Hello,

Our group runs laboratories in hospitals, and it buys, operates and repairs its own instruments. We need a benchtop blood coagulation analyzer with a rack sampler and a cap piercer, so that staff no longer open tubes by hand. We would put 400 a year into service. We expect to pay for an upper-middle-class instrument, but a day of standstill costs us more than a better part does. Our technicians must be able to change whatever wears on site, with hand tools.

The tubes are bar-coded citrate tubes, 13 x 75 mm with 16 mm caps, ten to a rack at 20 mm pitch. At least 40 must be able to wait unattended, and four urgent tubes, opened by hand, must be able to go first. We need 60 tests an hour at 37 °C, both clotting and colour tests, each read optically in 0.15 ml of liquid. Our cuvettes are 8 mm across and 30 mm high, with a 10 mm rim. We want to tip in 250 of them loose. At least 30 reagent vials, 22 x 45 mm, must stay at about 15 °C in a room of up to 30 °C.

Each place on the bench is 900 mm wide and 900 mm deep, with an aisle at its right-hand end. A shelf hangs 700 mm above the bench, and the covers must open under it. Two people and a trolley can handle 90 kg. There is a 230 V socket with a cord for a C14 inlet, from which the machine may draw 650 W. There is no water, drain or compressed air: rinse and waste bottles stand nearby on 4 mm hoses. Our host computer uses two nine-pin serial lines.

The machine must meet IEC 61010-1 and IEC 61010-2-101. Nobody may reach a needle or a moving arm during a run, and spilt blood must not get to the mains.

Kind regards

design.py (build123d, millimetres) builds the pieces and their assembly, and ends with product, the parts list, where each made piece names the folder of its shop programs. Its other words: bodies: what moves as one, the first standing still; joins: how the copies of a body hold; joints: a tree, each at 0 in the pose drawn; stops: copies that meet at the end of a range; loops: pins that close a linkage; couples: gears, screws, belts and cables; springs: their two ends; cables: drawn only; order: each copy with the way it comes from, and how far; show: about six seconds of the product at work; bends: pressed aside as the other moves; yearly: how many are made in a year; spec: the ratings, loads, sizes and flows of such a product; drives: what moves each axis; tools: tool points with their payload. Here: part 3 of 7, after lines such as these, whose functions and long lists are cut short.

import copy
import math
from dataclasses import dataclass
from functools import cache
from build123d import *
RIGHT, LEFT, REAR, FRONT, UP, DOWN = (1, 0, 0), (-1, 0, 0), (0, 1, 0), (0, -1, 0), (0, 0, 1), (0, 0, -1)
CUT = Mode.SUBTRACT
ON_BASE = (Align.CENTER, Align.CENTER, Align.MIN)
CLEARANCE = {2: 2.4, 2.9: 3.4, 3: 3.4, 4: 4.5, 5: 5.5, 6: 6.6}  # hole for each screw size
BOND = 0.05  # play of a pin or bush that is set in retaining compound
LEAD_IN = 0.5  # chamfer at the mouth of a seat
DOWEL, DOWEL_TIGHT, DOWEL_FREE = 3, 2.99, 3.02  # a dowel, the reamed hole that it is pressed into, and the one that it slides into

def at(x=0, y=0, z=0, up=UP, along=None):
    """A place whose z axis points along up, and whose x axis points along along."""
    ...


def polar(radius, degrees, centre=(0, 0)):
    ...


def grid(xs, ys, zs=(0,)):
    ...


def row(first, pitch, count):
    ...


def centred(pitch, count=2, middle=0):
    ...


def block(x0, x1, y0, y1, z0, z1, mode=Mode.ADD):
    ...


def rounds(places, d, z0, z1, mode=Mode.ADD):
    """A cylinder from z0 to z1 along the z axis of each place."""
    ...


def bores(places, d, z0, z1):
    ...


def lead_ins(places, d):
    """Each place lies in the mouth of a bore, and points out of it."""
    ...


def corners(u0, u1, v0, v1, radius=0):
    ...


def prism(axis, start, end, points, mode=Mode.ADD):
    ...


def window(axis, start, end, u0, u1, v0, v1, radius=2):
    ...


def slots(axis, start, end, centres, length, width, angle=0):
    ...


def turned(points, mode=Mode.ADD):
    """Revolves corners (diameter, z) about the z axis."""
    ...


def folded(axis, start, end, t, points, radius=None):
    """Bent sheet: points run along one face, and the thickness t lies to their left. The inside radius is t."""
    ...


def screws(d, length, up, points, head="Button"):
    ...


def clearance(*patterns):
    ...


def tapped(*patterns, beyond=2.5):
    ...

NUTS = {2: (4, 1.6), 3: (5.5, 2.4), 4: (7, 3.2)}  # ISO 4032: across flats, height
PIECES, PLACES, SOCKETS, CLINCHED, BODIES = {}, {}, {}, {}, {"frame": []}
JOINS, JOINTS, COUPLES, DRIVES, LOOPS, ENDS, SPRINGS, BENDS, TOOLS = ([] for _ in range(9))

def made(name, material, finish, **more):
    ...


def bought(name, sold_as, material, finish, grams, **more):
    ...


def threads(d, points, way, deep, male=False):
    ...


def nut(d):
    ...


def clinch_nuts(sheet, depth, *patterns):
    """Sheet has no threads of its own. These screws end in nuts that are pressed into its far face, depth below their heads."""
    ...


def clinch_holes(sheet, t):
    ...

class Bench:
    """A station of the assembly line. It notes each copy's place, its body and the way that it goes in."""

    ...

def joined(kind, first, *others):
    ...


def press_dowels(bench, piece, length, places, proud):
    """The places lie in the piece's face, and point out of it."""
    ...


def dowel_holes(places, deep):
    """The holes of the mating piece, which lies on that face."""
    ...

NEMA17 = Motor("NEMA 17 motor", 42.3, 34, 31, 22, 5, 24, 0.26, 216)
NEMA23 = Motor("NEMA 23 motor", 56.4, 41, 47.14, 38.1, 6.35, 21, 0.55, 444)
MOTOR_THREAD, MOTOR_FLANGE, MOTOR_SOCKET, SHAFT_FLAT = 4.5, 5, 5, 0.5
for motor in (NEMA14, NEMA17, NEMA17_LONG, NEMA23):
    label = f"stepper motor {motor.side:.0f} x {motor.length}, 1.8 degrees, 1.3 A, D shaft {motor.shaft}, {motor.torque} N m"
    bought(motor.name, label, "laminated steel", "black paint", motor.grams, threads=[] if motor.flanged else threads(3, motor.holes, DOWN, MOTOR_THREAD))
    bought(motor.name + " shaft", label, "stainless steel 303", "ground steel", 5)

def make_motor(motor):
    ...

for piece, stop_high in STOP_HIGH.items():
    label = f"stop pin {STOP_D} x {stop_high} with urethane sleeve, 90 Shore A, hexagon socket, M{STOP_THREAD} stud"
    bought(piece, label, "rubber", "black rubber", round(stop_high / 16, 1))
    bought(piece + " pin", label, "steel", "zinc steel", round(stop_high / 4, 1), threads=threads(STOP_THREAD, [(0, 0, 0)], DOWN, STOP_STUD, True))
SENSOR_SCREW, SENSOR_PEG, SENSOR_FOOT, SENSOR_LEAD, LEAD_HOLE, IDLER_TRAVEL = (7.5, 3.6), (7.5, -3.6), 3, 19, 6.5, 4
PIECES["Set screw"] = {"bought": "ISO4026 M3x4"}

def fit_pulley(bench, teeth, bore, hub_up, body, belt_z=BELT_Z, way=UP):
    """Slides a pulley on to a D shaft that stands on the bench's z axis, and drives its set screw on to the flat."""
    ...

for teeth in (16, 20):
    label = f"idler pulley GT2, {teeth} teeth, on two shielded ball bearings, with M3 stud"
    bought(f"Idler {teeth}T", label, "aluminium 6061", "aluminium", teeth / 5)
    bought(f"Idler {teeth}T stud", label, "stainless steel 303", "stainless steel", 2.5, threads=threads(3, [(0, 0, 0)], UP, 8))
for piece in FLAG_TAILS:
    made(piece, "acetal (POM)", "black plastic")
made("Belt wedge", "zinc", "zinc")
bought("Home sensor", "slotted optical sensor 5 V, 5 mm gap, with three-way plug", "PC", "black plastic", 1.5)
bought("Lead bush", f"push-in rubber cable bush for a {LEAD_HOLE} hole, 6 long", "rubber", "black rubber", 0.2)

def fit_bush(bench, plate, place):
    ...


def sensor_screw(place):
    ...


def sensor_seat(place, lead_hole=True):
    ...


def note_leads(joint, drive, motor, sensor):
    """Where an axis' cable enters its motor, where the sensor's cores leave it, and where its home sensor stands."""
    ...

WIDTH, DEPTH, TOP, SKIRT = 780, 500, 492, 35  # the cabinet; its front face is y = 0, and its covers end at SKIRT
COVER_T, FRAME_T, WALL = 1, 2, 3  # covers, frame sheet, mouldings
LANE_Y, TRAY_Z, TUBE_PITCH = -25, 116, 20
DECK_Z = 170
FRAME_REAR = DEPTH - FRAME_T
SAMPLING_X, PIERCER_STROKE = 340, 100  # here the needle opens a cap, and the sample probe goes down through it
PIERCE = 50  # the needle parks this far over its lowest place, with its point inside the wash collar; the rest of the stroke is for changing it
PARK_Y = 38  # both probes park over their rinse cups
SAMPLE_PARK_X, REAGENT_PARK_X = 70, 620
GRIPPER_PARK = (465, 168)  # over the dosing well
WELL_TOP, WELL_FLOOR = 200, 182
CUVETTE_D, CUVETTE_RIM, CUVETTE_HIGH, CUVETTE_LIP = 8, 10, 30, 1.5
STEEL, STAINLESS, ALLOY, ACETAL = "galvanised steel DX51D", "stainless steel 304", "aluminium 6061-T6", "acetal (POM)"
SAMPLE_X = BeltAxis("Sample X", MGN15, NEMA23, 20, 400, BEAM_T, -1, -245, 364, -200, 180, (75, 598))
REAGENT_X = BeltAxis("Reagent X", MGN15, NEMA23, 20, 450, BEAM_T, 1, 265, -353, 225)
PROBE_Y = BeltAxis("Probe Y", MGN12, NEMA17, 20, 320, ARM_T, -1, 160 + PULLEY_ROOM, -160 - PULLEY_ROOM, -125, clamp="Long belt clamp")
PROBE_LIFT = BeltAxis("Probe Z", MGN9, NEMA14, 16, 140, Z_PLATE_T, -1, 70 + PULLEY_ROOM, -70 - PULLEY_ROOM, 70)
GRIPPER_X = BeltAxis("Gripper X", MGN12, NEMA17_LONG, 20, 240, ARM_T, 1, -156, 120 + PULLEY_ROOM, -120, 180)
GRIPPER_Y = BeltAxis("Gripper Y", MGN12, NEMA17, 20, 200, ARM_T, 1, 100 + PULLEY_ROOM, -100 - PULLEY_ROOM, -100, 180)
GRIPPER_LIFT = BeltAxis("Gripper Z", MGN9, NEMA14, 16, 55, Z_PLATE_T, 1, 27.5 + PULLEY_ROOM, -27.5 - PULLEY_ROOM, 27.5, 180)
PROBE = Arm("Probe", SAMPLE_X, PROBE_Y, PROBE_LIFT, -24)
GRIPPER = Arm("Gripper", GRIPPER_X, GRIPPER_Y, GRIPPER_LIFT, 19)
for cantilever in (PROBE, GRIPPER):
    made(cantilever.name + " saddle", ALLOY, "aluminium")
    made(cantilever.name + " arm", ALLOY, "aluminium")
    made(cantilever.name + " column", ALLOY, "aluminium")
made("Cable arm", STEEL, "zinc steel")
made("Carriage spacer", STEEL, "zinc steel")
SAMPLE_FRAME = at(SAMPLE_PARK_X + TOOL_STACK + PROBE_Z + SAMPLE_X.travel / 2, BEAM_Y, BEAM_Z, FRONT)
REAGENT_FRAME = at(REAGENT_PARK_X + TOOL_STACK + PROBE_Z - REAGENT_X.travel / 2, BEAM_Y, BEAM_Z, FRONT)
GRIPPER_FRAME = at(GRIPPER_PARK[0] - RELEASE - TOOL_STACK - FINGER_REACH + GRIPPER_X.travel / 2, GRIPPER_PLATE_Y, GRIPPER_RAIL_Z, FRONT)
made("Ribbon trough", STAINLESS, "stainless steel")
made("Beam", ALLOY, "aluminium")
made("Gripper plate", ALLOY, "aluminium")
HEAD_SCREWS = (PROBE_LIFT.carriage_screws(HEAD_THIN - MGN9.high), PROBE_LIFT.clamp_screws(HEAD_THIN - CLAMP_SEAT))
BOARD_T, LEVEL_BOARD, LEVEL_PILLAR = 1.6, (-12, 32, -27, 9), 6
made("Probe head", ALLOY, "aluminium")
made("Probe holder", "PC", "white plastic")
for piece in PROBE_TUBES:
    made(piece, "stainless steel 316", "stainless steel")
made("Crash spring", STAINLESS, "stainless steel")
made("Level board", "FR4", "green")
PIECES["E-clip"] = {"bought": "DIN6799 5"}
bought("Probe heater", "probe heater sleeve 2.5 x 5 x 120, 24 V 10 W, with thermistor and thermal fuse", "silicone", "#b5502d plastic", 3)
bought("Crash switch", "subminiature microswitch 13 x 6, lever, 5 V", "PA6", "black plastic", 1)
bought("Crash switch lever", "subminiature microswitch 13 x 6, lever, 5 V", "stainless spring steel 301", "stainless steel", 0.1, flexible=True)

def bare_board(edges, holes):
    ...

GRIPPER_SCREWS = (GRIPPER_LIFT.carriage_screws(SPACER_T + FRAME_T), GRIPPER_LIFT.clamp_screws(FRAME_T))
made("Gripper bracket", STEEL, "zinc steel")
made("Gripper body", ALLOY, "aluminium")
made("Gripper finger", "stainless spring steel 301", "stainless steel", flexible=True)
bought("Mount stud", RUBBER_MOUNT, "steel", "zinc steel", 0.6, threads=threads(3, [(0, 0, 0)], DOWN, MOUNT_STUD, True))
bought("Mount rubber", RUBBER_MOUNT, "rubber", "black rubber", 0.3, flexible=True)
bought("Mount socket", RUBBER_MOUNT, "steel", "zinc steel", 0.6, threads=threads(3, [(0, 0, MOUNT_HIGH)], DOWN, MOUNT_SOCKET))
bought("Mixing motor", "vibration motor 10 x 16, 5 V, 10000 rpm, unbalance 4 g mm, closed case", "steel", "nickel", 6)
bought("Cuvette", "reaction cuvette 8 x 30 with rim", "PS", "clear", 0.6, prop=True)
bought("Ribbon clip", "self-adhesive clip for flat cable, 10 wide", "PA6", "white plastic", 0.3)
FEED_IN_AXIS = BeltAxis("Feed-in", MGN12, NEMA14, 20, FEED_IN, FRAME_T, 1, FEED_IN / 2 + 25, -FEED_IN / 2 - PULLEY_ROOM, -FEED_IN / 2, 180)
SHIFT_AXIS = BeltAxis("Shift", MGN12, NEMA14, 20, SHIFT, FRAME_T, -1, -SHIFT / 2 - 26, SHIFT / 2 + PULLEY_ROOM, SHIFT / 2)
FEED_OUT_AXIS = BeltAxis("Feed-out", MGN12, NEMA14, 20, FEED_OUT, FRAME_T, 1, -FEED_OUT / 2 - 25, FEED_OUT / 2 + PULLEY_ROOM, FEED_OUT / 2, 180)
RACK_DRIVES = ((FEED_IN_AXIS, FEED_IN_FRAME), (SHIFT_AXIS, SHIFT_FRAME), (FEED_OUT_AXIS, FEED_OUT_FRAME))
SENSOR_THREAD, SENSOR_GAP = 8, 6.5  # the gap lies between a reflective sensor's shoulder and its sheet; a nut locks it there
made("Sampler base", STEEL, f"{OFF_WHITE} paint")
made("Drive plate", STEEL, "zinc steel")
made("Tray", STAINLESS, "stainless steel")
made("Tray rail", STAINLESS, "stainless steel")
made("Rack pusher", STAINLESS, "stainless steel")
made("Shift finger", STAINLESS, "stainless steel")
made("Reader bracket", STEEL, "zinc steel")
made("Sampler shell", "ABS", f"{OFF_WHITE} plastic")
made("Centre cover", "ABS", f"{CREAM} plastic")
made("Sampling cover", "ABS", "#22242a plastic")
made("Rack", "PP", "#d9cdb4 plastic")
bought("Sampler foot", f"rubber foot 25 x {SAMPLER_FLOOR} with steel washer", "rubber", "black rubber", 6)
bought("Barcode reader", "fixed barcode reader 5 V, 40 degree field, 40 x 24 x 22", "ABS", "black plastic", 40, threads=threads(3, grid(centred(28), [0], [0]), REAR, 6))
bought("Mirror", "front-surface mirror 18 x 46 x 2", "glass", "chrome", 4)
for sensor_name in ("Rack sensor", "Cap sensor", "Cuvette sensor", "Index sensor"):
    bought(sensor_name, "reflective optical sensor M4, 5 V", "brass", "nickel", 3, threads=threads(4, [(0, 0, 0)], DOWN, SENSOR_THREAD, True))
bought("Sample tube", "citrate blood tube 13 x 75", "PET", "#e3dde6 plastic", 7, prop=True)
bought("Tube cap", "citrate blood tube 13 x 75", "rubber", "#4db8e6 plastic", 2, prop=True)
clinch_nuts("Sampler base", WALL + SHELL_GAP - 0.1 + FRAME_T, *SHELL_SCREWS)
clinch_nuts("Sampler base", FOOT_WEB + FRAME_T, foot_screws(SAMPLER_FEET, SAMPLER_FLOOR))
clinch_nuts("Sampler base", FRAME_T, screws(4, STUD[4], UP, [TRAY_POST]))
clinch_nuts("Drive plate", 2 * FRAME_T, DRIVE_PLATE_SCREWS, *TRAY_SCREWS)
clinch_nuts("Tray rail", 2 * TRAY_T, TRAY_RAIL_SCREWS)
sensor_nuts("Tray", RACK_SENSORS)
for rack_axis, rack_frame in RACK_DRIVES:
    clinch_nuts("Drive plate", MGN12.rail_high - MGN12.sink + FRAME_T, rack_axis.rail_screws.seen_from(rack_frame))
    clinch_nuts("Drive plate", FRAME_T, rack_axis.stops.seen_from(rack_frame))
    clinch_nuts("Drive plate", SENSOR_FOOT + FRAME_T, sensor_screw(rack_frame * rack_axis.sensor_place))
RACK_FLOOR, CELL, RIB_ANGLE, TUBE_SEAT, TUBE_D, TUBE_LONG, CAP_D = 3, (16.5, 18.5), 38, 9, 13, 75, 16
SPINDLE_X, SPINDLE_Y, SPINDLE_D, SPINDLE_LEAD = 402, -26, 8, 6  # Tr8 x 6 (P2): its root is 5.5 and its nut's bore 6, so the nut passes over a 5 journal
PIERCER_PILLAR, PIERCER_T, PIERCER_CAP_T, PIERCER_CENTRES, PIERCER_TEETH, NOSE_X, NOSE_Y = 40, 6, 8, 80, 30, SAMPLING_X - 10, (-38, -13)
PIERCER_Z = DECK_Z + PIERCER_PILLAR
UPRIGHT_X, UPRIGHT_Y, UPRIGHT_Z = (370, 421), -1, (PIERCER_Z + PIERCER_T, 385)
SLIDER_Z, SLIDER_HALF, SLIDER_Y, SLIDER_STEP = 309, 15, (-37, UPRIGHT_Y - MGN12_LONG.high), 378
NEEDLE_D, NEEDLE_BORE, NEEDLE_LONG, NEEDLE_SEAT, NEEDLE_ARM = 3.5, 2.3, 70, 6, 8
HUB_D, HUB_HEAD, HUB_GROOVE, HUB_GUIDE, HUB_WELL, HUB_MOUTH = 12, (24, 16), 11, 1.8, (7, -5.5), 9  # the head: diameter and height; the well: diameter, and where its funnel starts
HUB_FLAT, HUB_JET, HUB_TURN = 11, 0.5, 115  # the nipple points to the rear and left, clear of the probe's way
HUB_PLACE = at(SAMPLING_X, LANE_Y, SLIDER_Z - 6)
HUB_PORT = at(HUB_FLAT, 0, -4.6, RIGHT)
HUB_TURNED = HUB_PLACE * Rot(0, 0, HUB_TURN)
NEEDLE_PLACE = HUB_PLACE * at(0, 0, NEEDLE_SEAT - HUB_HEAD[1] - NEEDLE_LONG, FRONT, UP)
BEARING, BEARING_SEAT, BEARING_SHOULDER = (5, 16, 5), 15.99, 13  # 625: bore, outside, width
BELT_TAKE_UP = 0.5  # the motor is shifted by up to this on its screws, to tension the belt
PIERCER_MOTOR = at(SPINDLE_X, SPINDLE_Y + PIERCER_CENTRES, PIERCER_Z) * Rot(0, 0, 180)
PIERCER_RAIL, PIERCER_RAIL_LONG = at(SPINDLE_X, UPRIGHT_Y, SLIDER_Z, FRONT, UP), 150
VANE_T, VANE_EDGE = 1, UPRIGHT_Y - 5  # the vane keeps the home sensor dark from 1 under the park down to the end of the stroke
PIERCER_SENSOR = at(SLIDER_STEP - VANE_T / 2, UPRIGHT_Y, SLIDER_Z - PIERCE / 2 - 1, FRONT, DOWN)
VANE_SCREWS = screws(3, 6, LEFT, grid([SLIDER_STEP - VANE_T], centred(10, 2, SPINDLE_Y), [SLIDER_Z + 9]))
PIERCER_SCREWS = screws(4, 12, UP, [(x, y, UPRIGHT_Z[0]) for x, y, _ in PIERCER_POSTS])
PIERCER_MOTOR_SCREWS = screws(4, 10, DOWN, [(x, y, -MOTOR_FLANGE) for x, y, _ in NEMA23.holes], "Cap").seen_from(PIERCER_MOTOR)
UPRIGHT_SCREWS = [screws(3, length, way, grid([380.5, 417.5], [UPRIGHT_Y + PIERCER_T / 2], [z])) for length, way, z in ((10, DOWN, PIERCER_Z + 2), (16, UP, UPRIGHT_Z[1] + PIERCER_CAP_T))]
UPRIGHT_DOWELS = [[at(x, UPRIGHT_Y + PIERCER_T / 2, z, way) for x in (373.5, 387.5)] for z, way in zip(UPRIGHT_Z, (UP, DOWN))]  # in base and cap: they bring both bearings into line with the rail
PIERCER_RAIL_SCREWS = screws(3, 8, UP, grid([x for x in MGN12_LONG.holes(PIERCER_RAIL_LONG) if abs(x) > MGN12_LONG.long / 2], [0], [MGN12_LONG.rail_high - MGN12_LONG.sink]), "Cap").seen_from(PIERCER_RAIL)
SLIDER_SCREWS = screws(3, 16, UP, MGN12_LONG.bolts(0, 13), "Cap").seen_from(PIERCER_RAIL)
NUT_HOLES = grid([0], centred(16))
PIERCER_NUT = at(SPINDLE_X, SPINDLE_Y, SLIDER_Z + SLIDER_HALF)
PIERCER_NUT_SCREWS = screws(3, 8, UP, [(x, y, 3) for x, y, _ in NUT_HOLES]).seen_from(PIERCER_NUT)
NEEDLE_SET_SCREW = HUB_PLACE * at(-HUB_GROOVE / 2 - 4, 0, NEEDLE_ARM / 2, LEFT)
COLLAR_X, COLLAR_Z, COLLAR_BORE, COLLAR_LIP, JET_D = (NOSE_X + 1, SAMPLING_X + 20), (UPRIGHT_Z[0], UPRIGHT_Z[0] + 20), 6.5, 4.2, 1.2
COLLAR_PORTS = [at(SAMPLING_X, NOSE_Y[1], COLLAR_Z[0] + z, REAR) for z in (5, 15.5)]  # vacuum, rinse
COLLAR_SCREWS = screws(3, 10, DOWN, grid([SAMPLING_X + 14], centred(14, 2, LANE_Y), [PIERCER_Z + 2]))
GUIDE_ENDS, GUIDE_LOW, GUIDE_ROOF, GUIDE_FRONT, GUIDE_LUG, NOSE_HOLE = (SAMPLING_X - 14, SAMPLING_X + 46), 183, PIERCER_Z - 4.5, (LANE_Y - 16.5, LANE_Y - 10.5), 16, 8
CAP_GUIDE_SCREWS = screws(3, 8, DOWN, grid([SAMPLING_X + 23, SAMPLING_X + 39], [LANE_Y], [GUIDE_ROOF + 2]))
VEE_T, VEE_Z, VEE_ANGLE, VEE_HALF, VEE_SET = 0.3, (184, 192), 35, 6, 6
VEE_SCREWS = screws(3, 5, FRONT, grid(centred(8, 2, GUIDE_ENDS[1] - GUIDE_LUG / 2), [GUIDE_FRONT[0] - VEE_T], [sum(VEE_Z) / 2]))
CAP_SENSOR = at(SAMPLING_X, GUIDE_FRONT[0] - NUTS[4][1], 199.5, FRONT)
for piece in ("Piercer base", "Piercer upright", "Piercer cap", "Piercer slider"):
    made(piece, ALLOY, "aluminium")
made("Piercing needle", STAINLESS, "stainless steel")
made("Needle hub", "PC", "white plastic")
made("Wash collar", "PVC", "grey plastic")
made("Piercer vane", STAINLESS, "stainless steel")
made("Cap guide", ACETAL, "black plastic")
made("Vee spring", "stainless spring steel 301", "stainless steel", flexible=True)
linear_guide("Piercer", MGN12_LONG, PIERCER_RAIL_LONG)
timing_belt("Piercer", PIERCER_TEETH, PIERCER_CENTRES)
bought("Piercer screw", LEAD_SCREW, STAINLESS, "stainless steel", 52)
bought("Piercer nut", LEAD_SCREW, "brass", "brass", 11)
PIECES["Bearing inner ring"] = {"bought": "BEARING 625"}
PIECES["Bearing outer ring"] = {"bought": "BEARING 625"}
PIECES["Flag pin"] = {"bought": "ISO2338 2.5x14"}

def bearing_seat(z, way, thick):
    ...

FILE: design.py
def make_piercer_base():
    """Its nose lies over the caps. With the cap guide, it holds the tube down while the needle leaves it."""
    x0, x1, y0, y1 = SPINDLE_X - 44, SPINDLE_X + 44, 17, 91
    with BuildPart() as base:
        prism("z", PIERCER_Z, UPRIGHT_Z[0], [(NOSE_X, NOSE_Y[0], 4), (UPRIGHT_X[1], NOSE_Y[0], 4), (UPRIGHT_X[1], y0, 6), (x1, y0, 4), (x1, y1, 4), (x0, y1, 4), (x0, y0, 4), (UPRIGHT_X[0], y0, 6),
                                             (UPRIGHT_X[0], NOSE_Y[1], 6), (NOSE_X, NOSE_Y[1], 4)])
        bores([PIERCER_MOTOR], NEMA23.pilot + 2 * BELT_TAKE_UP, 0, PIERCER_T)
        bores([(SAMPLING_X, LANE_Y, PIERCER_Z)], NOSE_HOLE, 0, PIERCER_T)
        bearing_seat(UPRIGHT_Z[0], UP, PIERCER_T)
        tapped(PIERCER_MOTOR_SCREWS, CAP_GUIDE_SCREWS)
        clearance(PIERCER_SCREWS, UPRIGHT_SCREWS[0], COLLAR_SCREWS)
        bores([*UPRIGHT_SCREWS[0].places, *COLLAR_SCREWS.places], 6, 0, 2)
        bores(UPRIGHT_DOWELS[0], DOWEL_TIGHT, -PIERCER_T, 0)
    return base.part


def make_piercer_upright():
    (x0, x1), (z0, z1) = UPRIGHT_X, UPRIGHT_Z
    with BuildPart() as upright:
        prism("y", UPRIGHT_Y, UPRIGHT_Y + PIERCER_T, [(x0, z0), (SPINDLE_X - 11, z0), (SPINDLE_X - 11, z0 + 19, 3.5), (SPINDLE_X + 11, z0 + 19, 3.5), (SPINDLE_X + 11, z0), (x1, z0), (x1, z1), (x0, z1)])
        tapped(*UPRIGHT_SCREWS, PIERCER_RAIL_SCREWS)
        for places in UPRIGHT_DOWELS:
            dowel_holes(places, 6)
        sensor_seat(PIERCER_SENSOR)
    return upright.part


def make_piercer_cap():
    (x0, x1), rear = UPRIGHT_X, UPRIGHT_Y + PIERCER_T + 1
    with BuildPart() as cap:
        prism("z", UPRIGHT_Z[1], UPRIGHT_Z[1] + PIERCER_CAP_T, [(x0, rear, 2), (x0, -4, 2), (SPINDLE_X - 10, NOSE_Y[0], 5), (SPINDLE_X + 11, NOSE_Y[0], 5), (x1, -4, 2), (x1, rear, 2)])
        bearing_seat(UPRIGHT_Z[1], DOWN, PIERCER_CAP_T)
        clearance(UPRIGHT_SCREWS[1])
        bores(UPRIGHT_DOWELS[1], DOWEL_TIGHT, -PIERCER_CAP_T, 0)
    return cap.part


def make_piercer_slider():
    """Its arm is thin, so that the probe passes over it when it is down."""
    low, high, arm = SLIDER_Z - SLIDER_HALF, SLIDER_Z + SLIDER_HALF, HUB_PLACE.position.Z
    with BuildPart() as slider:
        prism("z", low, high, corners(NOSE_X, SPINDLE_X + 15, *SLIDER_Y, 2))
        block(NOSE_X, SLIDER_STEP, *SLIDER_Y, arm + NEEDLE_ARM, high, CUT)
        block(NOSE_X, SAMPLING_X + 24, *SLIDER_Y, low, arm, CUT)
        bores([PIERCER_NUT], 10.2, -2 * SLIDER_HALF, 0)
        lead_ins([PIERCER_NUT], 10.2)
        tapped(PIERCER_NUT_SCREWS, VANE_SCREWS)
        clearance(SLIDER_SCREWS)
        bores(SLIDER_SCREWS.places, 6.5, 0, 12)
        bores([HUB_PLACE], HUB_D, 0, NEEDLE_ARM)
        lead_ins([HUB_PLACE * at(up=DOWN)], HUB_D)
        bores([NEEDLE_SET_SCREW], 3, -4.5, 1)
    return slider.part


def make_piercer_vane():
    low, high = centred(PIERCE, 2, SLIDER_Z)
    back, foot, top = SLIDER_Y[1] + 0.5, SLIDER_Z + 4, SLIDER_Z + SLIDER_HALF - 1
    with BuildPart() as vane:
        prism("x", SLIDER_STEP - VANE_T, SLIDER_STEP, [(SLIDER_Y[0] + 1, foot, 2), (back, foot, 1), (back, low, 1), (VANE_EDGE, low), (VANE_EDGE, high), (back, high, 1), (back, top, 1), (SLIDER_Y[0] + 1, top, 2)])
        clearance(VANE_SCREWS)
    return vane.part

def make_needle_hub():
    """It insulates the needle from the frame, so that the probe senses the liquid from inside it. Its funnel and guide bore centre the probe in the needle.
    After each tube its jet floods the well with 0.5 ml, which runs down through funnel, guide and the needle's whole bore into the wash collar."""
    (head, below), (well, floor), body, middle, seat = HUB_HEAD, HUB_WELL, HUB_D - 0.04, NEEDLE_ARM / 2, NEEDLE_D + BOND
    with BuildPart() as hub:
        turned([(seat + 2 * LEAD_IN, -below), (head, -below), (head, 0), (body, 0), (body, middle - 1.7), (HUB_GROOVE, middle - 1.7), (HUB_GROOVE, middle + 1.7), (body, middle + 1.7),
                (body, NEEDLE_ARM - LEAD_IN), (body - 2 * LEAD_IN, NEEDLE_ARM), (HUB_MOUTH, NEEDLE_ARM), (well, NEEDLE_ARM - (HUB_MOUTH - well) / 2), (well, floor),
                (HUB_GUIDE, floor - (well - HUB_GUIDE) / 2 * math.tan(math.radians(31))), (HUB_GUIDE, NEEDLE_SEAT - below), (seat, NEEDLE_SEAT - below), (seat, LEAD_IN - below)])
        block(HUB_FLAT, head, -head, head, -below, 0, CUT)
        bores([HUB_PORT], 5, -5.8, 0)
        bores([HUB_PORT], HUB_JET, -HUB_FLAT, 0)
    return hub.part


def make_cap_guide():
    """Its rail lies a cap's radius behind the needle, and leads each cap in from the right. Its lugs carry the spring and the cap sensor; its boss centres it in the nose."""
    (left, right), (front, lane), rail, rear = GUIDE_ENDS, GUIDE_FRONT, LANE_Y + CAP_D / 2, NOSE_Y[1] + 1
    with BuildPart() as guide:
        prism("z", GUIDE_ROOF, PIERCER_Z, corners(left, right, front, rear))
        prism("z", GUIDE_LOW, GUIDE_ROOF, [(left, rail), (right - 12, rail), (right, rail + 3), (right, rear), (left, rear)])
        prism("z", GUIDE_LOW, GUIDE_ROOF, [(right - GUIDE_LUG, front), (right, front), (right, lane, 1.5), (right - GUIDE_LUG, lane, 1.5)])
        block(SAMPLING_X - 6, SAMPLING_X + 6, front, lane, VEE_Z[1] + 3, GUIDE_ROOF)
        rounds([(SAMPLING_X, LANE_Y)], NOSE_HOLE - 0.1, PIERCER_Z, PIERCER_Z + 2)
        bores([(SAMPLING_X, LANE_Y)], NEEDLE_D + 2, GUIDE_ROOF, PIERCER_Z + 2)
        clearance(CAP_GUIDE_SCREWS)
        bores(CAP_GUIDE_SCREWS.places, 6.2, 0, 2)
        tapped(VEE_SCREWS)
        bores([CAP_SENSOR], 4, -SENSOR_THREAD - 2, 0)
    return guide.part


def make_vee_spring():
    """With the needle's axis at the origin. Its vee is drawn 0.2 into a cap, and its first bend is made VEE_SET further, so that it presses with about 0.7 N."""
    slope, root, end = math.tan(math.radians(VEE_ANGLE)), LANE_Y - GUIDE_FRONT[0], GUIDE_ENDS[1] - SAMPLING_X
    apex = CAP_D / 2 / math.cos(math.radians(VEE_ANGLE)) - 0.2
    crest = apex - VEE_HALF * slope
    with BuildPart() as spring:
        folded("z", *VEE_Z, VEE_T, [(-VEE_HALF - 4, -crest - 4 * slope), (-VEE_HALF, -crest), (0, -apex), (VEE_HALF, -crest), (VEE_HALF + (root - crest) / slope, -root), (end, -root)][::-1], 4 * VEE_T)
        clearance(VEE_SCREWS.seen_from(Pos(-SAMPLING_X, -LANE_Y)))
    return spring.part


def make_wash_collar():
    """The needle parks with its point in here, out of a finger's reach. A jet washes its outside as it rises. Vacuum draws that and the hub's water off, and draws air up past the lip, so that nothing drips."""
    top = at(SAMPLING_X, LANE_Y, COLLAR_Z[1])
    with BuildPart() as collar:
        prism("z", *COLLAR_Z, corners(*COLLAR_X, *centred(2 * (NOSE_Y[1] - LANE_Y), 2, LANE_Y), 3))
        bores([top], COLLAR_LIP, COLLAR_Z[0] - COLLAR_Z[1], 0)
        bores([top], COLLAR_BORE, COLLAR_Z[0] + 3 - COLLAR_Z[1], 0)
        bores(COLLAR_PORTS, 5, -6.5, 0)
        for port, d in zip(COLLAR_PORTS, (2.5, JET_D)):
            bores([port], d, LANE_Y - NOSE_Y[1], 0)
        tapped(COLLAR_SCREWS)
    return collar.part


NEEDLE_BEVEL, LANCET_SPREAD, LANCET_BEVEL = 18, 40, 50  # degrees: the long bevel; the two facets in plan, and their slope
VENTS, VENT_WIDE, VENT_DEEP = [(14, 30), (34, 48), (52, 62)], 1, 0.25


def make_piercing_needle():
    """Along x, from its point. The ground lancet point slits the cap, and the long bevel pushes the slit open. It holds the cap open for the probe, and ends above the sample."""
    point = (0, 0, -NEEDLE_D / 2)
    with BuildPart() as needle:
        rounds([at(up=RIGHT)], NEEDLE_D, 0, NEEDLE_LONG)
        bores([at(up=RIGHT)], NEEDLE_BORE, 0, NEEDLE_LONG)
        for heading, slope in ((0, NEEDLE_BEVEL), (90 - LANCET_SPREAD, LANCET_BEVEL), (LANCET_SPREAD - 90, LANCET_BEVEL)):
            split(bisect_by=Plane(point, z_dir=(*polar(math.tan(math.radians(slope)), heading), -1)))
        for x0, x1 in VENTS:  # they let the tube's vacuum go
            slots("z", NEEDLE_D / 2 - VENT_DEEP, NEEDLE_D, [((x0 + x1) / 2, 0)], x1 - x0, VENT_WIDE)
    return needle.part


def make_piercer_screw():
    long = UPRIGHT_Z[1] - UPRIGHT_Z[0]
    with BuildPart() as spindle:
        rounds([at()], BEARING[0], -BEARING[2], long + BEARING[2])
        chamfer(spindle.edges().filter_by(GeomType.CIRCLE), 0.3)
        rounds([at()], SPINDLE_D, 0, long)
        block(-3, 3, SPINDLE_D / 2 - SHAFT_FLAT, SPINDLE_D, 1, 8, CUT)
    return spindle.part


def lead_nut(bore):
    with BuildPart() as lead:
        turned([(bore, -12), (10, -12), (10, 0), (21.5, 0), (21.5, 3), (bore, 3)])
        bores(NUT_HOLES, CLEARANCE[3], 0, 3)
    return lead.part


def make_piercer_nut():
    return lead_nut(SPINDLE_D + 0.05)


@cache
def make_pin(d, long):
    with BuildPart() as pin:
        turned([(0, 0), (d - 0.4, 0), (d, 0.4), (d, long - 0.4), (d - 0.4, long), (0, long)])
    return pin.part


def piercer():
    bench, moving = Bench("piercer unit"), "piercer slide"
    base = bench.put("Piercer base")
    press_dowels(bench, base, 10, UPRIGHT_DOWELS[0], 4)
    bench.put("Wash collar")
    bench.drive(COLLAR_SCREWS)
    bench.put_all("Nipple", COLLAR_PORTS, REAR, travel=20)
    drive = bench.aside("piercer motor unit").within(PIERCER_MOTOR)
    case, shaft = drive.put_unit(at(), NEMA23.name, (NEMA23.name + " shaft", "piercer motor"))
    belt_z = PIERCER_T + 12
    driver = fit_pulley(drive, PIERCER_TEETH, NEMA23.shaft, False, "piercer motor", belt_z)
    bench.take(drive, DOWN)
    bench.drive(PIERCER_MOTOR_SCREWS)
    rings = ("Bearing outer ring", ("Bearing inner ring", "piercer screw"))
    low = bench.put_unit(at(SPINDLE_X, SPINDLE_Y, UPRIGHT_Z[0] - BEARING[2]), *rings)
    spindle = bench.aside("piercer spindle", "piercer screw")
    screw, lead = spindle.step([spindle.lay("Piercer screw", at(SPINDLE_X, SPINDLE_Y, UPRIGHT_Z[0])), spindle.lay("Piercer nut", PIERCER_NUT, moving)])
    slider = spindle.within(body=moving)
    slider.put("Piercer slider", way=DOWN, travel=170)
    slider.drive(PIERCER_NUT_SCREWS)
    slider.put("Piercer vane", way=LEFT, travel=20)
    slider.drive(VANE_SCREWS)
    needle = slider.aside("needle unit")
    joined("glue", needle.put("Needle hub", HUB_TURNED), needle.put("Piercing needle", NEEDLE_PLACE, DOWN))
    needle.within(HUB_TURNED * HUB_PORT).put("Nipple", travel=20)
    slider.take(needle, DOWN)
    slider.put("Set screw", NEEDLE_SET_SCREW, LEFT)
    driven = fit_pulley(spindle.within(at(SPINDLE_X, SPINDLE_Y, PIERCER_Z)), PIERCER_TEETH, SPINDLE_D, False, "piercer screw", belt_z, DOWN)
    bench.take(spindle)
    belt = bench.put("Piercer belt", at(SPINDLE_X, SPINDLE_Y, PIERCER_Z + belt_z, UP, REAR), None, in_place="threaded")
    upright = bench.aside("piercer guide")
    fit_bush(upright, upright.put("Piercer upright"), PIERCER_SENSOR * at(SENSOR_LEAD))
    upright.step([upright.lay("Piercer rail", PIERCER_RAIL), upright.lay("Piercer carriage", PIERCER_RAIL, moving)], FRONT)
    upright.drive(PIERCER_RAIL_SCREWS)
    upright.put("Home sensor", PIERCER_SENSOR, FRONT)
    upright.drive(sensor_screw(PIERCER_SENSOR))
    bench.take(upright, None, path=[[0, 0, 5], [0, 15, 0], [0, 0, 200]])
    bench.drive(UPRIGHT_SCREWS[0])
    bench.drive(SLIDER_SCREWS, body=moving)
    high = bench.put_unit(at(SPINDLE_X, SPINDLE_Y, UPRIGHT_Z[1]), *rings)
    top = bench.aside("piercer cap unit")
    cap = top.put("Piercer cap")
    press_dowels(top, cap, 10, UPRIGHT_DOWELS[1], 4)
    bench.take(top)
    bench.drive(UPRIGHT_SCREWS[1])
    guide = bench.aside("cap guide unit")
    guide.put("Cap guide")
    vee = guide.put("Vee spring", at(SAMPLING_X, LANE_Y), FRONT, travel=30)
    guide.drive(VEE_SCREWS)
    guide.put(nut(4), CAP_SENSOR * at(0, 0, -NUTS[4][1]), FRONT, travel=10)
    guide.put("Cap sensor", CAP_SENSOR, FRONT, travel=20)
    bench.take(guide, DOWN)
    bench.drive(CAP_GUIDE_SCREWS)
    BENDS.append([vee, "Tube cap-1"])  # and each cap that follows it
    JOINS.extend([[low[0], base, "press"], [high[0], cap, "press"], [low[1], screw, "press"], [high[1], screw, "press"]])
    bench.joint("piercer", "slide", moving, (SPINDLE_X, SLIDER_Y[1], SLIDER_Z), UP, range=[-PIERCE, PIERCER_STROKE - PIERCE])
    bench.joint("piercer screw", "hinge", "piercer screw", (SPINDLE_X, SPINDLE_Y, UPRIGHT_Z[0]), UP)
    bench.joint("piercer motor", "hinge", "piercer motor", tuple(PIERCER_MOTOR.position), UP)
    COUPLES.append({"follows": "piercer screw", "drive": "piercer", "ratio": -360 / SPINDLE_LEAD, "between": [screw, lead], "unit": True})
    COUPLES.append({"follows": "piercer motor", "drive": "piercer screw", "between": [driver, driven], "belt": belt})
    note_leads("piercer", drive, NEMA23, bench.within(PIERCER_SENSOR))
    DRIVES.append({"joint": "piercer", "by": [case, shaft], "rated": 120, "peak": 300, "speed": 50})
    return bench


# ---------------------------------------------------------------- the deck: detector, reagents, plates and rinse cups
DECK_UNDER = DECK_Z - FRAME_T
WELLS_Y, WELL_D = row(GRIPPER_PARK[1], 16, 12), 8.2
INCUBATOR_X, DETECTOR_X, BLOCK_HALF, BLOCK_Y, BLOCK_Z = GRIPPER_PARK[0], GRIPPER_PARK[0] + 80, 15, (148, 364), (DECK_Z + 8, WELL_TOP)
BLOCK_ENDS, TRANSMISSION_WELLS, FILTER_SEAT = (154, 358), 4, 2.5
LIGHT_Z, LIGHT_D = WELL_FLOOR + 3, 2.2  # the beam runs 0.9 over the cuvette's floor, and 1.5 under the level of a 0.15 ml test
BLOCK_SCREWS = screws(3, 16, DOWN, grid([INCUBATOR_X, DETECTOR_X], BLOCK_ENDS, [DECK_UNDER]))
WELL_COVER_SCREWS = screws(3, 6, UP, grid([INCUBATOR_X, DETECTOR_X], BLOCK_ENDS, [WELL_TOP + COVER_T]))
# A strip along its left side heats each block evenly from the first well to the last; the thermistor lies between the two middle wells.
HEATER_SIZE, HEATER_Z, THERMISTOR_LONG = (200, 8, 1.5), 194, 15
HEATER_PLACE, THERMISTOR_PLACE = at(-BLOCK_HALF, sum(BLOCK_Y) / 2, HEATER_Z, LEFT), at(0, sum(BLOCK_Y) / 2, WELL_FLOOR + 1, LEFT)
EMITTER_PLACE = at(DETECTOR_X + BLOCK_HALF, sum(BLOCK_Y) / 2, LIGHT_Z, RIGHT, REAR)
RECEIVER_PLACE = at(DETECTOR_X, sum(BLOCK_Y) / 2, BLOCK_Z[0], UP, REAR)
EMITTER_BOARD, EMITTER_HOLES, EMITTER_GAP = (-122, 104, -11, 12), [(-98, -2), (98, -2)], 5
RECEIVER_BOARD, RECEIVER_HOLES, RECEIVER_GAP = (-40, 96, -14, 34), [(-32, 9), (80, 9)], 4
EMITTER_SCREWS = screws(3, 12, UP, [(x, y, EMITTER_GAP + BOARD_T) for x, y in EMITTER_HOLES]).seen_from(EMITTER_PLACE)
RECEIVER_SCREWS = screws(3, 10, DOWN, [(x, y, -RECEIVER_GAP - BOARD_T) for x, y in RECEIVER_HOLES]).seen_from(RECEIVER_PLACE)
made("Incubation block", ALLOY, "black anodised aluminium")
made("Detector block", ALLOY, "black anodised aluminium")
made("Well cover", STAINLESS, "stainless steel")
made("Emitter board", "FR4", "green")
made("Receiver board", "FR4", "green")
bought("Block heater", "self-adhesive silicone strip heater 200 x 8, 24 V 15 W, with thermal fuse", "silicone", "#b5502d plastic", 4)
bought("Thermistor", "NTC probe 10 kilohm, 3 x 15", STAINLESS, "stainless steel", 1)
bought("Optical filter", "glass filter 660 nm, 6 x 1", "glass", "#a02020 plastic", 0.1)
bought("Lamp unit", "halogen lamp unit 24 V 20 W with 405, 575 and 800 nm filters and four-way light guide", "aluminium", "black paint", 380, threads=threads(4, grid(centred(70), [0]), UP, 8))


def spacer(length):
    bought(f"Nylon spacer {length}", f"nylon spacer sleeve 3.2 x 6 x {length}", "PA6", "white plastic", 0.1)
    return f"Nylon spacer {length}"


def well_block(x):
    block(x - BLOCK_HALF, x + BLOCK_HALF, *BLOCK_Y, *BLOCK_Z)
    bores(grid([x], WELLS_Y), WELL_D, WELL_FLOOR, WELL_TOP)
    bores(grid([x], BLOCK_ENDS), 3, *BLOCK_Z)
    bores([Pos(x, 0) * THERMISTOR_PLACE], 3.1, 0, BLOCK_HALF)


def make_block_heater():
    with BuildPart() as strip:
        Box(*HEATER_SIZE, align=ON_BASE)
    return strip.part


def make_incubation_block():
    with BuildPart() as bar:
        well_block(INCUBATOR_X)
    return bar.part


def make_detector_block():
    """Light crosses the four front wells. In the eight others it enters from the right, and what is scattered is read from below."""
    with BuildPart() as bar:
        well_block(DETECTOR_X)
        bores([at(DETECTOR_X, y, LIGHT_Z, RIGHT) for y in WELLS_Y], LIGHT_D, 0, BLOCK_HALF)
        bores([at(DETECTOR_X, y, LIGHT_Z, LEFT) for y in WELLS_Y[:TRANSMISSION_WELLS]], LIGHT_D, 0, BLOCK_HALF)
        bores(grid([DETECTOR_X], WELLS_Y[TRANSMISSION_WELLS:], [BLOCK_Z[0]]), 3.2, 0, WELL_FLOOR - BLOCK_Z[0])
        bores(grid([DETECTOR_X], WELLS_Y[TRANSMISSION_WELLS:], [BLOCK_Z[0]]), 6.05, 0, FILTER_SEAT)
        tapped(EMITTER_SCREWS, RECEIVER_SCREWS)
    return bar.part


def make_well_cover():
    """Its lips lead spills past the blocks and their boards."""
    x0, x1 = INCUBATOR_X - BLOCK_HALF - 5, DETECTOR_X + BLOCK_HALF + 18
    with BuildPart() as cover:
        folded("y", BLOCK_Y[0] - 2, BLOCK_Y[1] + 2, COVER_T, [(x1, WELL_TOP - 10), (x1, WELL_TOP + COVER_T), (x0, WELL_TOP + COVER_T), (x0, WELL_TOP - 10)])
        bores(grid([INCUBATOR_X, DETECTOR_X], WELLS_Y), WELL_D + 0.6, WELL_TOP, WELL_TOP + COVER_T)
        clearance(WELL_COVER_SCREWS)
    return cover.part


def make_emitter_board():
    return bare_board(EMITTER_BOARD, EMITTER_HOLES)


def make_receiver_board():
    return bare_board(RECEIVER_BOARD, RECEIVER_HOLES)


@cache
def make_o_ring(bore, cord):
    with BuildPart() as ring:
        Torus((bore + cord) / 2, cord / 2)
    return ring.part


@cache
def make_disc(d, long):
    with BuildPart() as disc:
        rounds([at()], d, 0, long)
    return disc.part


LAMP_PLACE = at(470, 471, DECK_Z)
LAMP_SCREWS = screws(4, 8, DOWN, grid(centred(70), [0], [-FRAME_T])).seen_from(LAMP_PLACE)


def make_lamp_unit():
    with BuildPart() as lamp:
        prism("z", 0, 58, corners(-50, 50, -18, 18, 3))
        for x in centred(8, 6, -20):
            block(x - 1.5, x + 1.5, -18, 18, 48, 58, CUT)
        rounds([at(25, -18, 38, FRONT)], 12, 0, 8)
        rounds([at(50, 0, 30, RIGHT)], 24, 0, 10)  # the lamp's holder
        bores(grid(centred(70), [0]), 4, 0, 8)
    return lamp.part


def detector():
    bench = Bench("detector")
    bar = bench.put("Detector block")
    joined("glue", bar, *bench.put_all("Optical filter", grid([DETECTOR_X], WELLS_Y[TRANSMISSION_WELLS:], [BLOCK_Z[0] + FILTER_SEAT - 1]), DOWN, travel=10))
    below, beside = bench.within(RECEIVER_PLACE), bench.within(EMITTER_PLACE)
    below.put_all(spacer(RECEIVER_GAP), [(x, y, -RECEIVER_GAP) for x, y in RECEIVER_HOLES], DOWN)
    below.put("Receiver board", at(0, 0, -RECEIVER_GAP - BOARD_T), DOWN)
    beside.put_all(spacer(EMITTER_GAP), EMITTER_HOLES)
    beside.put("Emitter board", at(0, 0, EMITTER_GAP))
    bench.drive(RECEIVER_SCREWS, EMITTER_SCREWS)
    return bench, bar


# The cooled reagent holder stands on two cold blocks, two thermoelectric coolers and a heat sink, in a duct that two fans draw on.
# Closed-cell foam is bonded on all round it, so that only its pockets sweat. Channels lead their water to a nipple, where vacuum draws it off.
REAGENTS, VIAL_PITCH, HOLDER_HALF, HOLDER_Z, POCKET_D, POCKET_FLOOR, JACKET_T = (283, 200), 28, 86, (148, 178), 23, 152, 8
COOLER_SIDE, COOLER_T, COLD_BLOCK_T, SINK_BASE, SINK_HALF, FIN_HIGH, FIN_PITCH, DUCT_HALF, DUCT_FRONT = 40, 4, 6, 10, (70, 80), 30, 14, 88, 106
SINK_TOP = HOLDER_Z[0] - COLD_BLOCK_T - COOLER_T
SINK_Z = SINK_TOP - SINK_BASE
FAN_LEADS = (REAGENTS[0], 455, SINK_Z)
FOAM_T = 10
FOAM = {"Holder mat": (SINK_TOP, FOAM_T), "Holder skirt": (HOLDER_Z[0], FOAM_T), "Holder jacket": (HOLDER_Z[0] + FOAM_T, FOAM_T), "Holder top": (HOLDER_Z[1], 5)}  # underside, thickness
COOLERS = grid([REAGENTS[0]], centred(56, 2, REAGENTS[1]), [SINK_TOP])
COOLER_LEADS = COOLERS[1][1] + 12  # here both leave the mat, in a slit that is then filled with silicone
POCKET_COLUMNS, POCKET_ROWS = (centred(VIAL_PITCH, 6, middle) for middle in REAGENTS)
POCKETS = grid(POCKET_COLUMNS, POCKET_ROWS)
CHANNEL_WIDE, CHANNEL_FLOOR = 6, POCKET_FLOOR - 1
CHANNELS = [((POCKET_COLUMNS[0], y), (POCKET_COLUMNS[-1], y)) for y in POCKET_ROWS] + [((POCKET_COLUMNS[-1], POCKET_ROWS[0]), (POCKET_COLUMNS[-1], POCKET_ROWS[-1]))]
HOLDER_DRAIN = at(REAGENTS[0] + HOLDER_HALF, REAGENTS[1] + VIAL_PITCH, CHANNEL_FLOOR + 1.5, RIGHT)
HOLDER_THERMISTOR = at(REAGENTS[0] + 2 * VIAL_PITCH, REAGENTS[1], HOLDER_Z[0] + 10)
BUSH_SLEEVE, BUSH_FLANGE = (5.4, 4), (7.8, 2)  # diameter and length: plastic bushes keep the screws off the cold holder
HOLDER_SCREWS = screws(4, 25, UP, grid(centred(2 * VIAL_PITCH, 2, REAGENTS[0]), centred(4 * VIAL_PITCH, 2, REAGENTS[1]), [HOLDER_Z[0] + 7]), "Cap")
SINK_SCREWS = screws(4, 16, UP, grid(centred(128, 2, REAGENTS[0]), centred(130, 2, REAGENTS[1]), [SINK_TOP]))
DUCT_SCREWS = screws(4, 6, UP, grid(centred(2 * DUCT_HALF + 20, 2, REAGENTS[0]), [130, 470], [SKIRT + FRAME_T]))
AIR_GUIDE_SCREWS = screws(4, 6, UP, grid(centred(120, 2, REAGENTS[0]), [REAGENTS[1] + 14], [SKIRT + FRAME_T]))
clinch_nuts("Duct", SINK_BASE + FRAME_T, SINK_SCREWS)
made("Reagent holder", ALLOY, "aluminium")
made("Cold block", ALLOY, "aluminium")
for piece in FOAM:
    made(piece, "foam", "dark grey plastic")
made("Heat sink", "aluminium 6063-T6", "aluminium")
made("Duct", STEEL, "zinc steel")
made("Air guide", STEEL, "zinc steel")
bought("Cooler", "thermoelectric cooler 40 x 40, edges sealed, 12 V 30 W", "ceramic", "white plastic", 22)
bought("Insulating bush", "insulating shoulder bush for M4, 5.4 x 4, flange 7.8 x 2", "PPS-GF40", "#c9b99a plastic", 0.2)
bought("Reagent vial", "reagent vial 22 x 45", "glass", "#8a5a20 plastic", 14, prop=True)


def make_reagent_holder():
    x, y = REAGENTS
    with BuildPart() as holder:
        prism("z", *HOLDER_Z, corners(x - HOLDER_HALF, x + HOLDER_HALF, y - HOLDER_HALF, y + HOLDER_HALF, 6))
        bores(POCKETS, POCKET_D, POCKET_FLOOR, HOLDER_Z[1])
        for (x0, y0), (x1, y1) in CHANNELS:
            slots("z", CHANNEL_FLOOR, HOLDER_Z[1], [((x0 + x1) / 2, (y0 + y1) / 2)], x1 - x0 + y1 - y0 + CHANNEL_WIDE, CHANNEL_WIDE, 90 * (x0 == x1))
        bores(HOLDER_SCREWS.places, BUSH_SLEEVE[0] + 0.2, -10, 0)
        bores(HOLDER_SCREWS.places, 8, -BUSH_FLANGE[1], 30)
        bores([HOLDER_THERMISTOR], 3.1, 0, 30)
        bores([HOLDER_DRAIN], 5, -6.5, 0)
        bores([HOLDER_DRAIN], 2.5, POCKET_COLUMNS[-1] - x - HOLDER_HALF, 0)
    return holder.part


def make_insulating_bush():
    (sleeve, long), (flange, thick) = BUSH_SLEEVE, BUSH_FLANGE
    with BuildPart() as bush:
        turned([(4.2, 0), (flange, 0), (flange, -thick), (sleeve, -thick), (sleeve, -thick - long), (4.2, -thick - long)])
    return bush.part


def foam_sheet(name, ring=False):
    """Gives its underside and its top."""
    (x, y), (low, thick), half = REAGENTS, FOAM[name], HOLDER_HALF + JACKET_T
    prism("z", low, low + thick, corners(x - half, x + half, y - half, y + half, 6 + JACKET_T))
    if ring:
        window("z", low, low + thick, x - HOLDER_HALF, x + HOLDER_HALF, y - HOLDER_HALF, y + HOLDER_HALF, 6)
    return low, low + thick


def make_holder_mat():
    (x, front, _), (_, rear, _), half = *COOLERS, COOLER_SIDE / 2 + 0.2
    with BuildPart() as mat:
        span = foam_sheet("Holder mat")
        for y in (front, rear):
            block(x - half, x + half, y - half, y + half, *span, CUT)
        block(x + half, x + half + 22, front - half, rear + half, *span, CUT)  # for the coolers' leads
        block(x, x + 2 * HOLDER_HALF, *centred(5, 2, COOLER_LEADS), *span, CUT)
        for group, d in ((HOLDER_SCREWS, 5), (SINK_SCREWS, 10)):
            bores([(place.position.X, place.position.Y) for place in group.places], d, *span)
    return mat.part


def make_holder_skirt():
    x, y, _ = HOLDER_DRAIN.position
    with BuildPart() as skirt:
        block(x, x + JACKET_T, *centred(10, 2, y), *foam_sheet("Holder skirt", True), CUT)  # for the nipple
    return skirt.part


def make_holder_jacket():
    with BuildPart() as jacket:
        foam_sheet("Holder jacket", True)
    return jacket.part


def make_holder_top():
    with BuildPart() as top:
        span = foam_sheet("Holder top")
        bores(POCKETS, POCKET_D, *span)
        bores([tuple(HOLDER_THERMISTOR.position)[:2]], 5, *span)
    return top.part


def sink_section():
    x, top = REAGENTS[0], SINK_TOP
    fins = [(x + u + du, z) for u in centred(FIN_PITCH, 8) for du, z in ((-2, SINK_Z), (-1.2, SINK_Z - FIN_HIGH), (1.2, SINK_Z - FIN_HIGH), (2, SINK_Z))]
    return [(x - SINK_HALF[0], top), (x - SINK_HALF[0], SINK_Z), *fins, (x + SINK_HALF[0], SINK_Z), (x + SINK_HALF[0], top)]


def make_heat_sink():
    with BuildPart() as sink:
        prism("y", REAGENTS[1] - SINK_HALF[1], REAGENTS[1] + SINK_HALF[1], sink_section())
        tapped(HOLDER_SCREWS)
        clearance(SINK_SCREWS)
    return sink.part


def hat(middle, half, top):
    """The section of a cover that stands on the base on two feet."""
    foot, floor = half + 17, SKIRT + FRAME_T
    return [(middle + foot, floor), (middle + half, floor), (middle + half, top), (middle - half, top), (middle - half, floor), (middle - foot, floor)]


def make_duct():
    x, y = REAGENTS
    with BuildPart() as duct:
        folded("y", DUCT_FRONT, FRAME_REAR - 6, FRAME_T, hat(x, DUCT_HALF, SINK_Z))
        window("z", SINK_Z - FRAME_T, SINK_Z, x - 54, x + 54, y - SINK_HALF[1] - 1, y + SINK_HALF[1] + 1)
        bores([FAN_LEADS], 12, -FRAME_T, 0)
        clinch_holes("Duct", FRAME_T)
        clearance(DUCT_SCREWS)
    return duct.part


def make_air_guide():
    """It shuts the duct round the fins, so that the air must pass between them."""
    (x, y), half = REAGENTS, DUCT_HALF - FRAME_T - 1
    with BuildPart() as guide:
        folded("x", x - half, x + half, FRAME_T, [(y, SINK_Z - FRAME_T - 1), (y, SKIRT), (y + 24, SKIRT)])
        window("y", y, y + FRAME_T, x - 52, x + 52, SINK_Z - FIN_HIGH - 1, SINK_Z + 5)
        clearance(AIR_GUIDE_SCREWS)
    return guide.part


@cache
def make_cooler_layer(thick):
    with BuildPart() as layer:
        Box(COOLER_SIDE, COOLER_SIDE, thick, align=ON_BASE)
    return layer.part


@cache
def make_reagent_vial():
    with BuildPart() as vial:
        turned([(0, 0), (22, 0, 1.5), (22, 32), (15, 37), (15, 45), (12, 45), (12, 36), (19.6, 31), (19.6, 1.5), (0, 1.5)])
    return vial.part


PLATES_AT, PLATE_PITCH, PLATE_SIZE, PLATE_BODY, PLATES_HIGH = (139, 150), 51, (95, 50), (87, 41), 15
PLATE_PLACES = grid([PLATES_AT[0]], centred(PLATE_PITCH, 5, PLATES_AT[1]), [DECK_Z + PLATES_HIGH])
PLATES_SCREWS = screws(4, 10, DOWN, grid(centred(60, 2, PLATES_AT[0]), centred(3 * PLATE_PITCH, 2, PLATES_AT[1]), [DECK_UNDER]))
STAT_AT, STAT_HIGH, STAT_D = (243, 52), 30, 13.5
STAT_SCREWS = screws(4, 12, DOWN, grid(centred(80, 2, STAT_AT[0]), [STAT_AT[1] + 10], [DECK_UNDER]))
CUP_PLACES = [at(SAMPLE_PARK_X, PARK_Y, DECK_Z, UP, REAR), at(REAGENT_PARK_X, PARK_Y, DECK_Z, UP, REAR)]
CUP_D, CUP_BORE, CUP_FLANGE, CUP_LOW, CUP_FLAT = 24, 7, 42, -58, (11, -22, -6)  # the flat: from the axis, its lower and upper edge
CUP_INLET, CUP_DRAIN = at(CUP_FLAT[0], 0, sum(CUP_FLAT[1:]) / 2, RIGHT), at(0, 0, CUP_LOW, DOWN)
CUP_SCREWS = screws(3, 10, UP, grid([0], centred(34), [5]))
CHUTE_PLACE, CHUTE_BORE, CHUTE_LOW, CHUTE_HIGH = at(620, 205, DECK_Z), 15, -36, 32.5
CHUTE_THROAT, CHUTE_MOUTH = (CUVETTE_RIM + 0.5, 24.5), (14.5, 4)  # diameter and depth of each
made("Plate holder", ACETAL, "white plastic")
made("Urgent holder", ACETAL, "white plastic")
made("Rinse cup", "PVC", "grey plastic")
made("Waste chute", "PVC", "grey plastic")
bought("Sample plate", "disposable sample plate, 50 wells", "PS", "white plastic", 14, prop=True)
bought("Nipple", "hose barb fitting M5 with gasket, hose 4 mm, straight", "PP", "white plastic", 0.5, threads=threads(5, [(0, 0, 0)], DOWN, 4.5, True))


@cache
def make_sample_plate():
    with BuildPart() as plate:
        prism("z", 0, 2, corners(-PLATE_SIZE[0] / 2, PLATE_SIZE[0] / 2, -PLATE_SIZE[1] / 2, PLATE_SIZE[1] / 2, 3))
        prism("z", -10, 0, corners(-PLATE_BODY[0] / 2, PLATE_BODY[0] / 2, -PLATE_BODY[1] / 2, PLATE_BODY[1] / 2, 3))
        bores(grid(centred(8.4, 10), centred(7.8, 5)), 6.6, -9, 2)
    return plate.part


def make_plate_holder():
    """Its pockets are closed below: the supplies stand under it."""
    (x, y), top = PLATES_AT, DECK_Z + PLATES_HIGH
    half_x, half_y = (side / 2 + 0.2 for side in PLATE_BODY)
    with BuildPart() as holder:
        prism("z", DECK_Z, top, corners(x - 47, x + 47, y - 127, y + 127, 4))
        for _, v, _ in PLATE_PLACES:
            window("z", top - 11, top, x - half_x, x + half_x, v - half_y, v + half_y, 3.2)
        tapped(PLATES_SCREWS)
    return holder.part


def make_urgent_holder():
    x, y = STAT_AT
    with BuildPart() as holder:
        prism("z", DECK_Z, DECK_Z + STAT_HIGH, corners(x - 53, x + 53, y - 11, y + 16, 4))
        bores(grid(centred(TUBE_PITCH, 5, x), [y], [DECK_Z]), STAT_D, 3, STAT_HIGH)
        tapped(STAT_SCREWS)
    return holder.part


def make_rinse_cup():
    """The probe goes down 30 past a jet of rinse water, which washes its outside, while the syringe flushes its bore. Vacuum drains the cup meanwhile."""
    with BuildPart() as cup:
        turned([(5, CUP_LOW), (CUP_D - 1, CUP_LOW), (CUP_D, CUP_LOW + 0.5), (CUP_D, 0), (CUP_FLANGE, 0), (CUP_FLANGE, 5), (CUP_D, 5), (CUP_D, 19.5), (CUP_D - 1, 20), (CUP_BORE, 20), (CUP_BORE, CUP_LOW + 8.1), (5, CUP_LOW + 7.5)])
        block(CUP_FLAT[0], CUP_D, -CUP_D, CUP_D, *CUP_FLAT[1:], CUT)
        bores([CUP_INLET], 5, -5.8, 0)
        bores([CUP_INLET], JET_D, -CUP_FLAT[0], 0)
        clearance(CUP_SCREWS)
    return cup.part


def make_waste_chute():
    """The gripper lowers a cuvette into it, to 1 over its top, and draws back. The throat holds the cuvette upright as a well does, so that the fingers slip off, and then lets its rim fall through."""
    (throat, long), (mouth, deep) = CHUTE_THROAT, CHUTE_MOUTH
    with BuildPart() as chute:
        turned([(CHUTE_BORE, CHUTE_LOW), (CUP_D - 1, CHUTE_LOW), (CUP_D, CHUTE_LOW + 0.5), (CUP_D, 0), (CUP_FLANGE, 0), (CUP_FLANGE, 5), (CUP_D, 5), (CUP_D, CHUTE_HIGH),
                (mouth, CHUTE_HIGH), (throat, CHUTE_HIGH - deep), (throat, CHUTE_HIGH - long), (CHUTE_BORE, CHUTE_HIGH - long)])
        clearance(CUP_SCREWS)
    return chute.part


@cache
def make_nipple():
    with BuildPart() as nipple:
        with BuildSketch():
            RegularPolygon(4, 6, major_radius=False)
        extrude(amount=4)
        turned([(0, -4.5), (5, -4.5), (5, 4), (4, 4), (4, 9), (4.8, 9), (3.6, 14), (0, 14)])
        bores([at()], 2.5, -5, 15)
    return nipple.part


# ---------------------------------------------------------------- syringe pumps
SYRINGE_PLACES = [at(110, 420, DECK_Z), at(225, 420, DECK_Z)]  # on the lead screws
SYRINGE_HIGH, SYRINGE_STROKE, SYRINGE_LEAD, SYRINGE_X, GUIDE_X, GUIDE_D = 128, 40, 2, 30, -30, 8
SYRINGE_SLIDER, BUSH = (61, 74), (15, 24)  # the slider's underside and top; the ball bush

SYRINGE_MOTOR = at(0, 0, SYRINGE_HIGH, DOWN, LEFT) * Rot(0, 0, 180)
SYRINGE_MOTOR_SCREWS = screws(3, 6, UP, [(x, y, FRAME_T) for x, y, _ in NEMA17.holes]).seen_from(SYRINGE_MOTOR)
GUIDE_SCREWS = (screws(4, 10, DOWN, [(GUIDE_X, 0, 0)]), screws(4, 10, UP, [(GUIDE_X, 0, SYRINGE_HIGH)]))
SYRINGE_FEET = screws(4, 6, UP, [(-30, -17, FRAME_T), (30, -17, FRAME_T)])
SYRINGE_NUT = at(0, 0, SYRINGE_SLIDER[1])
SYRINGE_NUT_SCREWS = screws(3, 10, UP, [(x, y, 3) for x, y, _ in NUT_HOLES]).seen_from(SYRINGE_NUT)
PLUNGER_SCREW = screws(3, 16, DOWN, [(SYRINGE_X, 0, SYRINGE_SLIDER[0])])
made("Syringe frame", STEEL, "zinc steel")
made("Syringe slider", ALLOY, "aluminium")
made("Guide rod", "hardened shaft steel", "ground steel")
LEAD_MOTOR = "lead screw stepper motor 17 x 34, Tr8 x 2, 120 long, 0.26 N m, with preloaded nut"
bought("Syringe motor", LEAD_MOTOR, "laminated steel", "black paint", 214, threads=threads(3, NEMA17.holes, DOWN, MOTOR_THREAD))
bought("Syringe screw", LEAD_MOTOR, STAINLESS, "stainless steel", 42)
bought("Syringe nut", LEAD_MOTOR, "brass", "brass", 10)
PORT_SEAL, PORT_GAP = (2, 1.5), 1.2  # bore and cord of the O-ring on the floor of an M6 port; what it is squeezed to
PIECES["Port seal"] = {"bought": "ORING 2x1.5"}
bought("Ball bush", "linear ball bush 8 x 15 x 24", "bearing steel", "ground steel", 14)
bought("Syringe barrel", "metering syringe 0.5 ml, glass, PTFE seal, M6 neck", "glass", "clear", 8, threads=threads(6, [(0, 0, 0)], UP, 8, True))
bought("Syringe plunger", "metering syringe 0.5 ml, glass, PTFE seal, M6 neck", STAINLESS, "stainless steel", 5, threads=threads(3, [(0, 0, -52)], UP, 4.4))
VALVE_PORTS, FITTING_HIGH = {2: at(0, -12, 10, FRONT), 4: at(0, 12, 10, REAR)}, 6  # by tube: to the probe, from the rinse bottle
bought("Changeover valve", "solenoid valve 3/2 for liquids, 24 V 3 W, M6 ports", "PPS-GF40", "#c9b99a plastic", 45,
       threads=threads(6, [(0, 0, 0)], UP, 6 + PORT_GAP) + [thread for port in VALVE_PORTS.values() for thread in threads(6, [tuple(port.position)], tuple(-Plane(port).z_dir), 7)])
for tube in VALVE_PORTS:
    bought(f"Tube fitting {tube}", f"compression fitting M6 with ferrule and gasket, for {tube} mm tube, 10 bar", "PP", "white plastic", 0.5, threads=threads(6, [(0, 0, 0)], DOWN, 5, True))


def make_syringe_frame():
    with BuildPart() as frame:
        folded("x", -44, 44, FRAME_T, [(-25, 0), (28, 0), (28, SYRINGE_HIGH), (-23, SYRINGE_HIGH)])
        bores([SYRINGE_MOTOR], NEMA17.pilot + 0.2, 0, FRAME_T)
        bores(NEMA17.holes, 6, 0, FRAME_T)  # for the driver
        bores(grid([SYRINGE_X], [0]), CLEARANCE[6], 0, SYRINGE_HIGH)
        clearance(SYRINGE_MOTOR_SCREWS, *GUIDE_SCREWS, SYRINGE_FEET)
        sensor_seat(SYRINGE_SENSOR)
        clinch_holes("Syringe frame", FRAME_T)
    return frame.part


SYRINGE_SENSOR = at(15, 28 - FRAME_T, sum(SYRINGE_SLIDER) / 2, FRONT, UP)
SYRINGE_FLAG, FLAG_PIN = at(15, 7, sum(SYRINGE_SLIDER) / 2, REAR), 2.5
clinch_nuts("Syringe frame", SENSOR_FOOT + FRAME_T, sensor_screw(SYRINGE_SENSOR))


def make_syringe_slider():
    with BuildPart() as slider:
        prism("z", *SYRINGE_SLIDER, corners(GUIDE_X - 12, SYRINGE_X + 7, -13, 13, 4))
        bores([at()], 10.2, *SYRINGE_SLIDER)
        bores([(GUIDE_X, 0)], BUSH[0] + BOND, *SYRINGE_SLIDER)
        lead_ins([SYRINGE_NUT], 10.2)
        lead_ins([SYRINGE_NUT * at(GUIDE_X)], BUSH[0] + BOND)
        bores([SYRINGE_FLAG], FLAG_PIN + BOND, 0, 6)
        tapped(SYRINGE_NUT_SCREWS, beyond=6)
        clearance(PLUNGER_SCREW)
    return slider.part


def make_guide_rod():
    low, high = FRAME_T, SYRINGE_HIGH - FRAME_T
    with BuildPart() as rod:
        rounds([(GUIDE_X, 0)], GUIDE_D, low, high)
        chamfer(rod.edges().filter_by(GeomType.CIRCLE), LEAD_IN)
        tapped(*GUIDE_SCREWS)
    return rod.part


def make_syringe_motor():
    with BuildPart() as case:
        add(make_motor(NEMA17))
        bores([at()], 8.1, -20, 2)
    return case.part


def make_syringe_screw():
    with BuildPart() as spindle:
        rounds([at()], 8, -19.8, 120)
    return spindle.part


def make_syringe_nut():
    return lead_nut(8.05)


def make_syringe_barrel():
    with BuildPart() as barrel:
        turned([(4, -47), (9, -47), (9, -5), (11, -5), (11, 0), (6, 0), (6, 8), (1, 8), (1, -2), (4, -2)])
    return barrel.part


def make_syringe_plunger():
    top = SYRINGE_SLIDER[1] - SYRINGE_HIGH + FRAME_T
    with BuildPart() as plunger:
        turned([(3, top), (8, top), (8, top + 4.5), (3.96, top + 4.5), (3.96, -3), (0, -3), (0, top + 4.4), (3, top + 4.4)])
    return plunger.part


def make_changeover_valve():
    with BuildPart() as valve:
        block(-8, 8, -12, 12, 0, 16)
        rounds([at()], 15, 16, 36)
        bores(VALVE_PORTS.values(), 6, -7, 0)
        bores([at()], 6, 0, 6 + PORT_GAP)
        bores([at(0, 0, 10, FRONT)], 2.2, -18, 18)
        bores([at()], 1, 7, 10)
    return valve.part
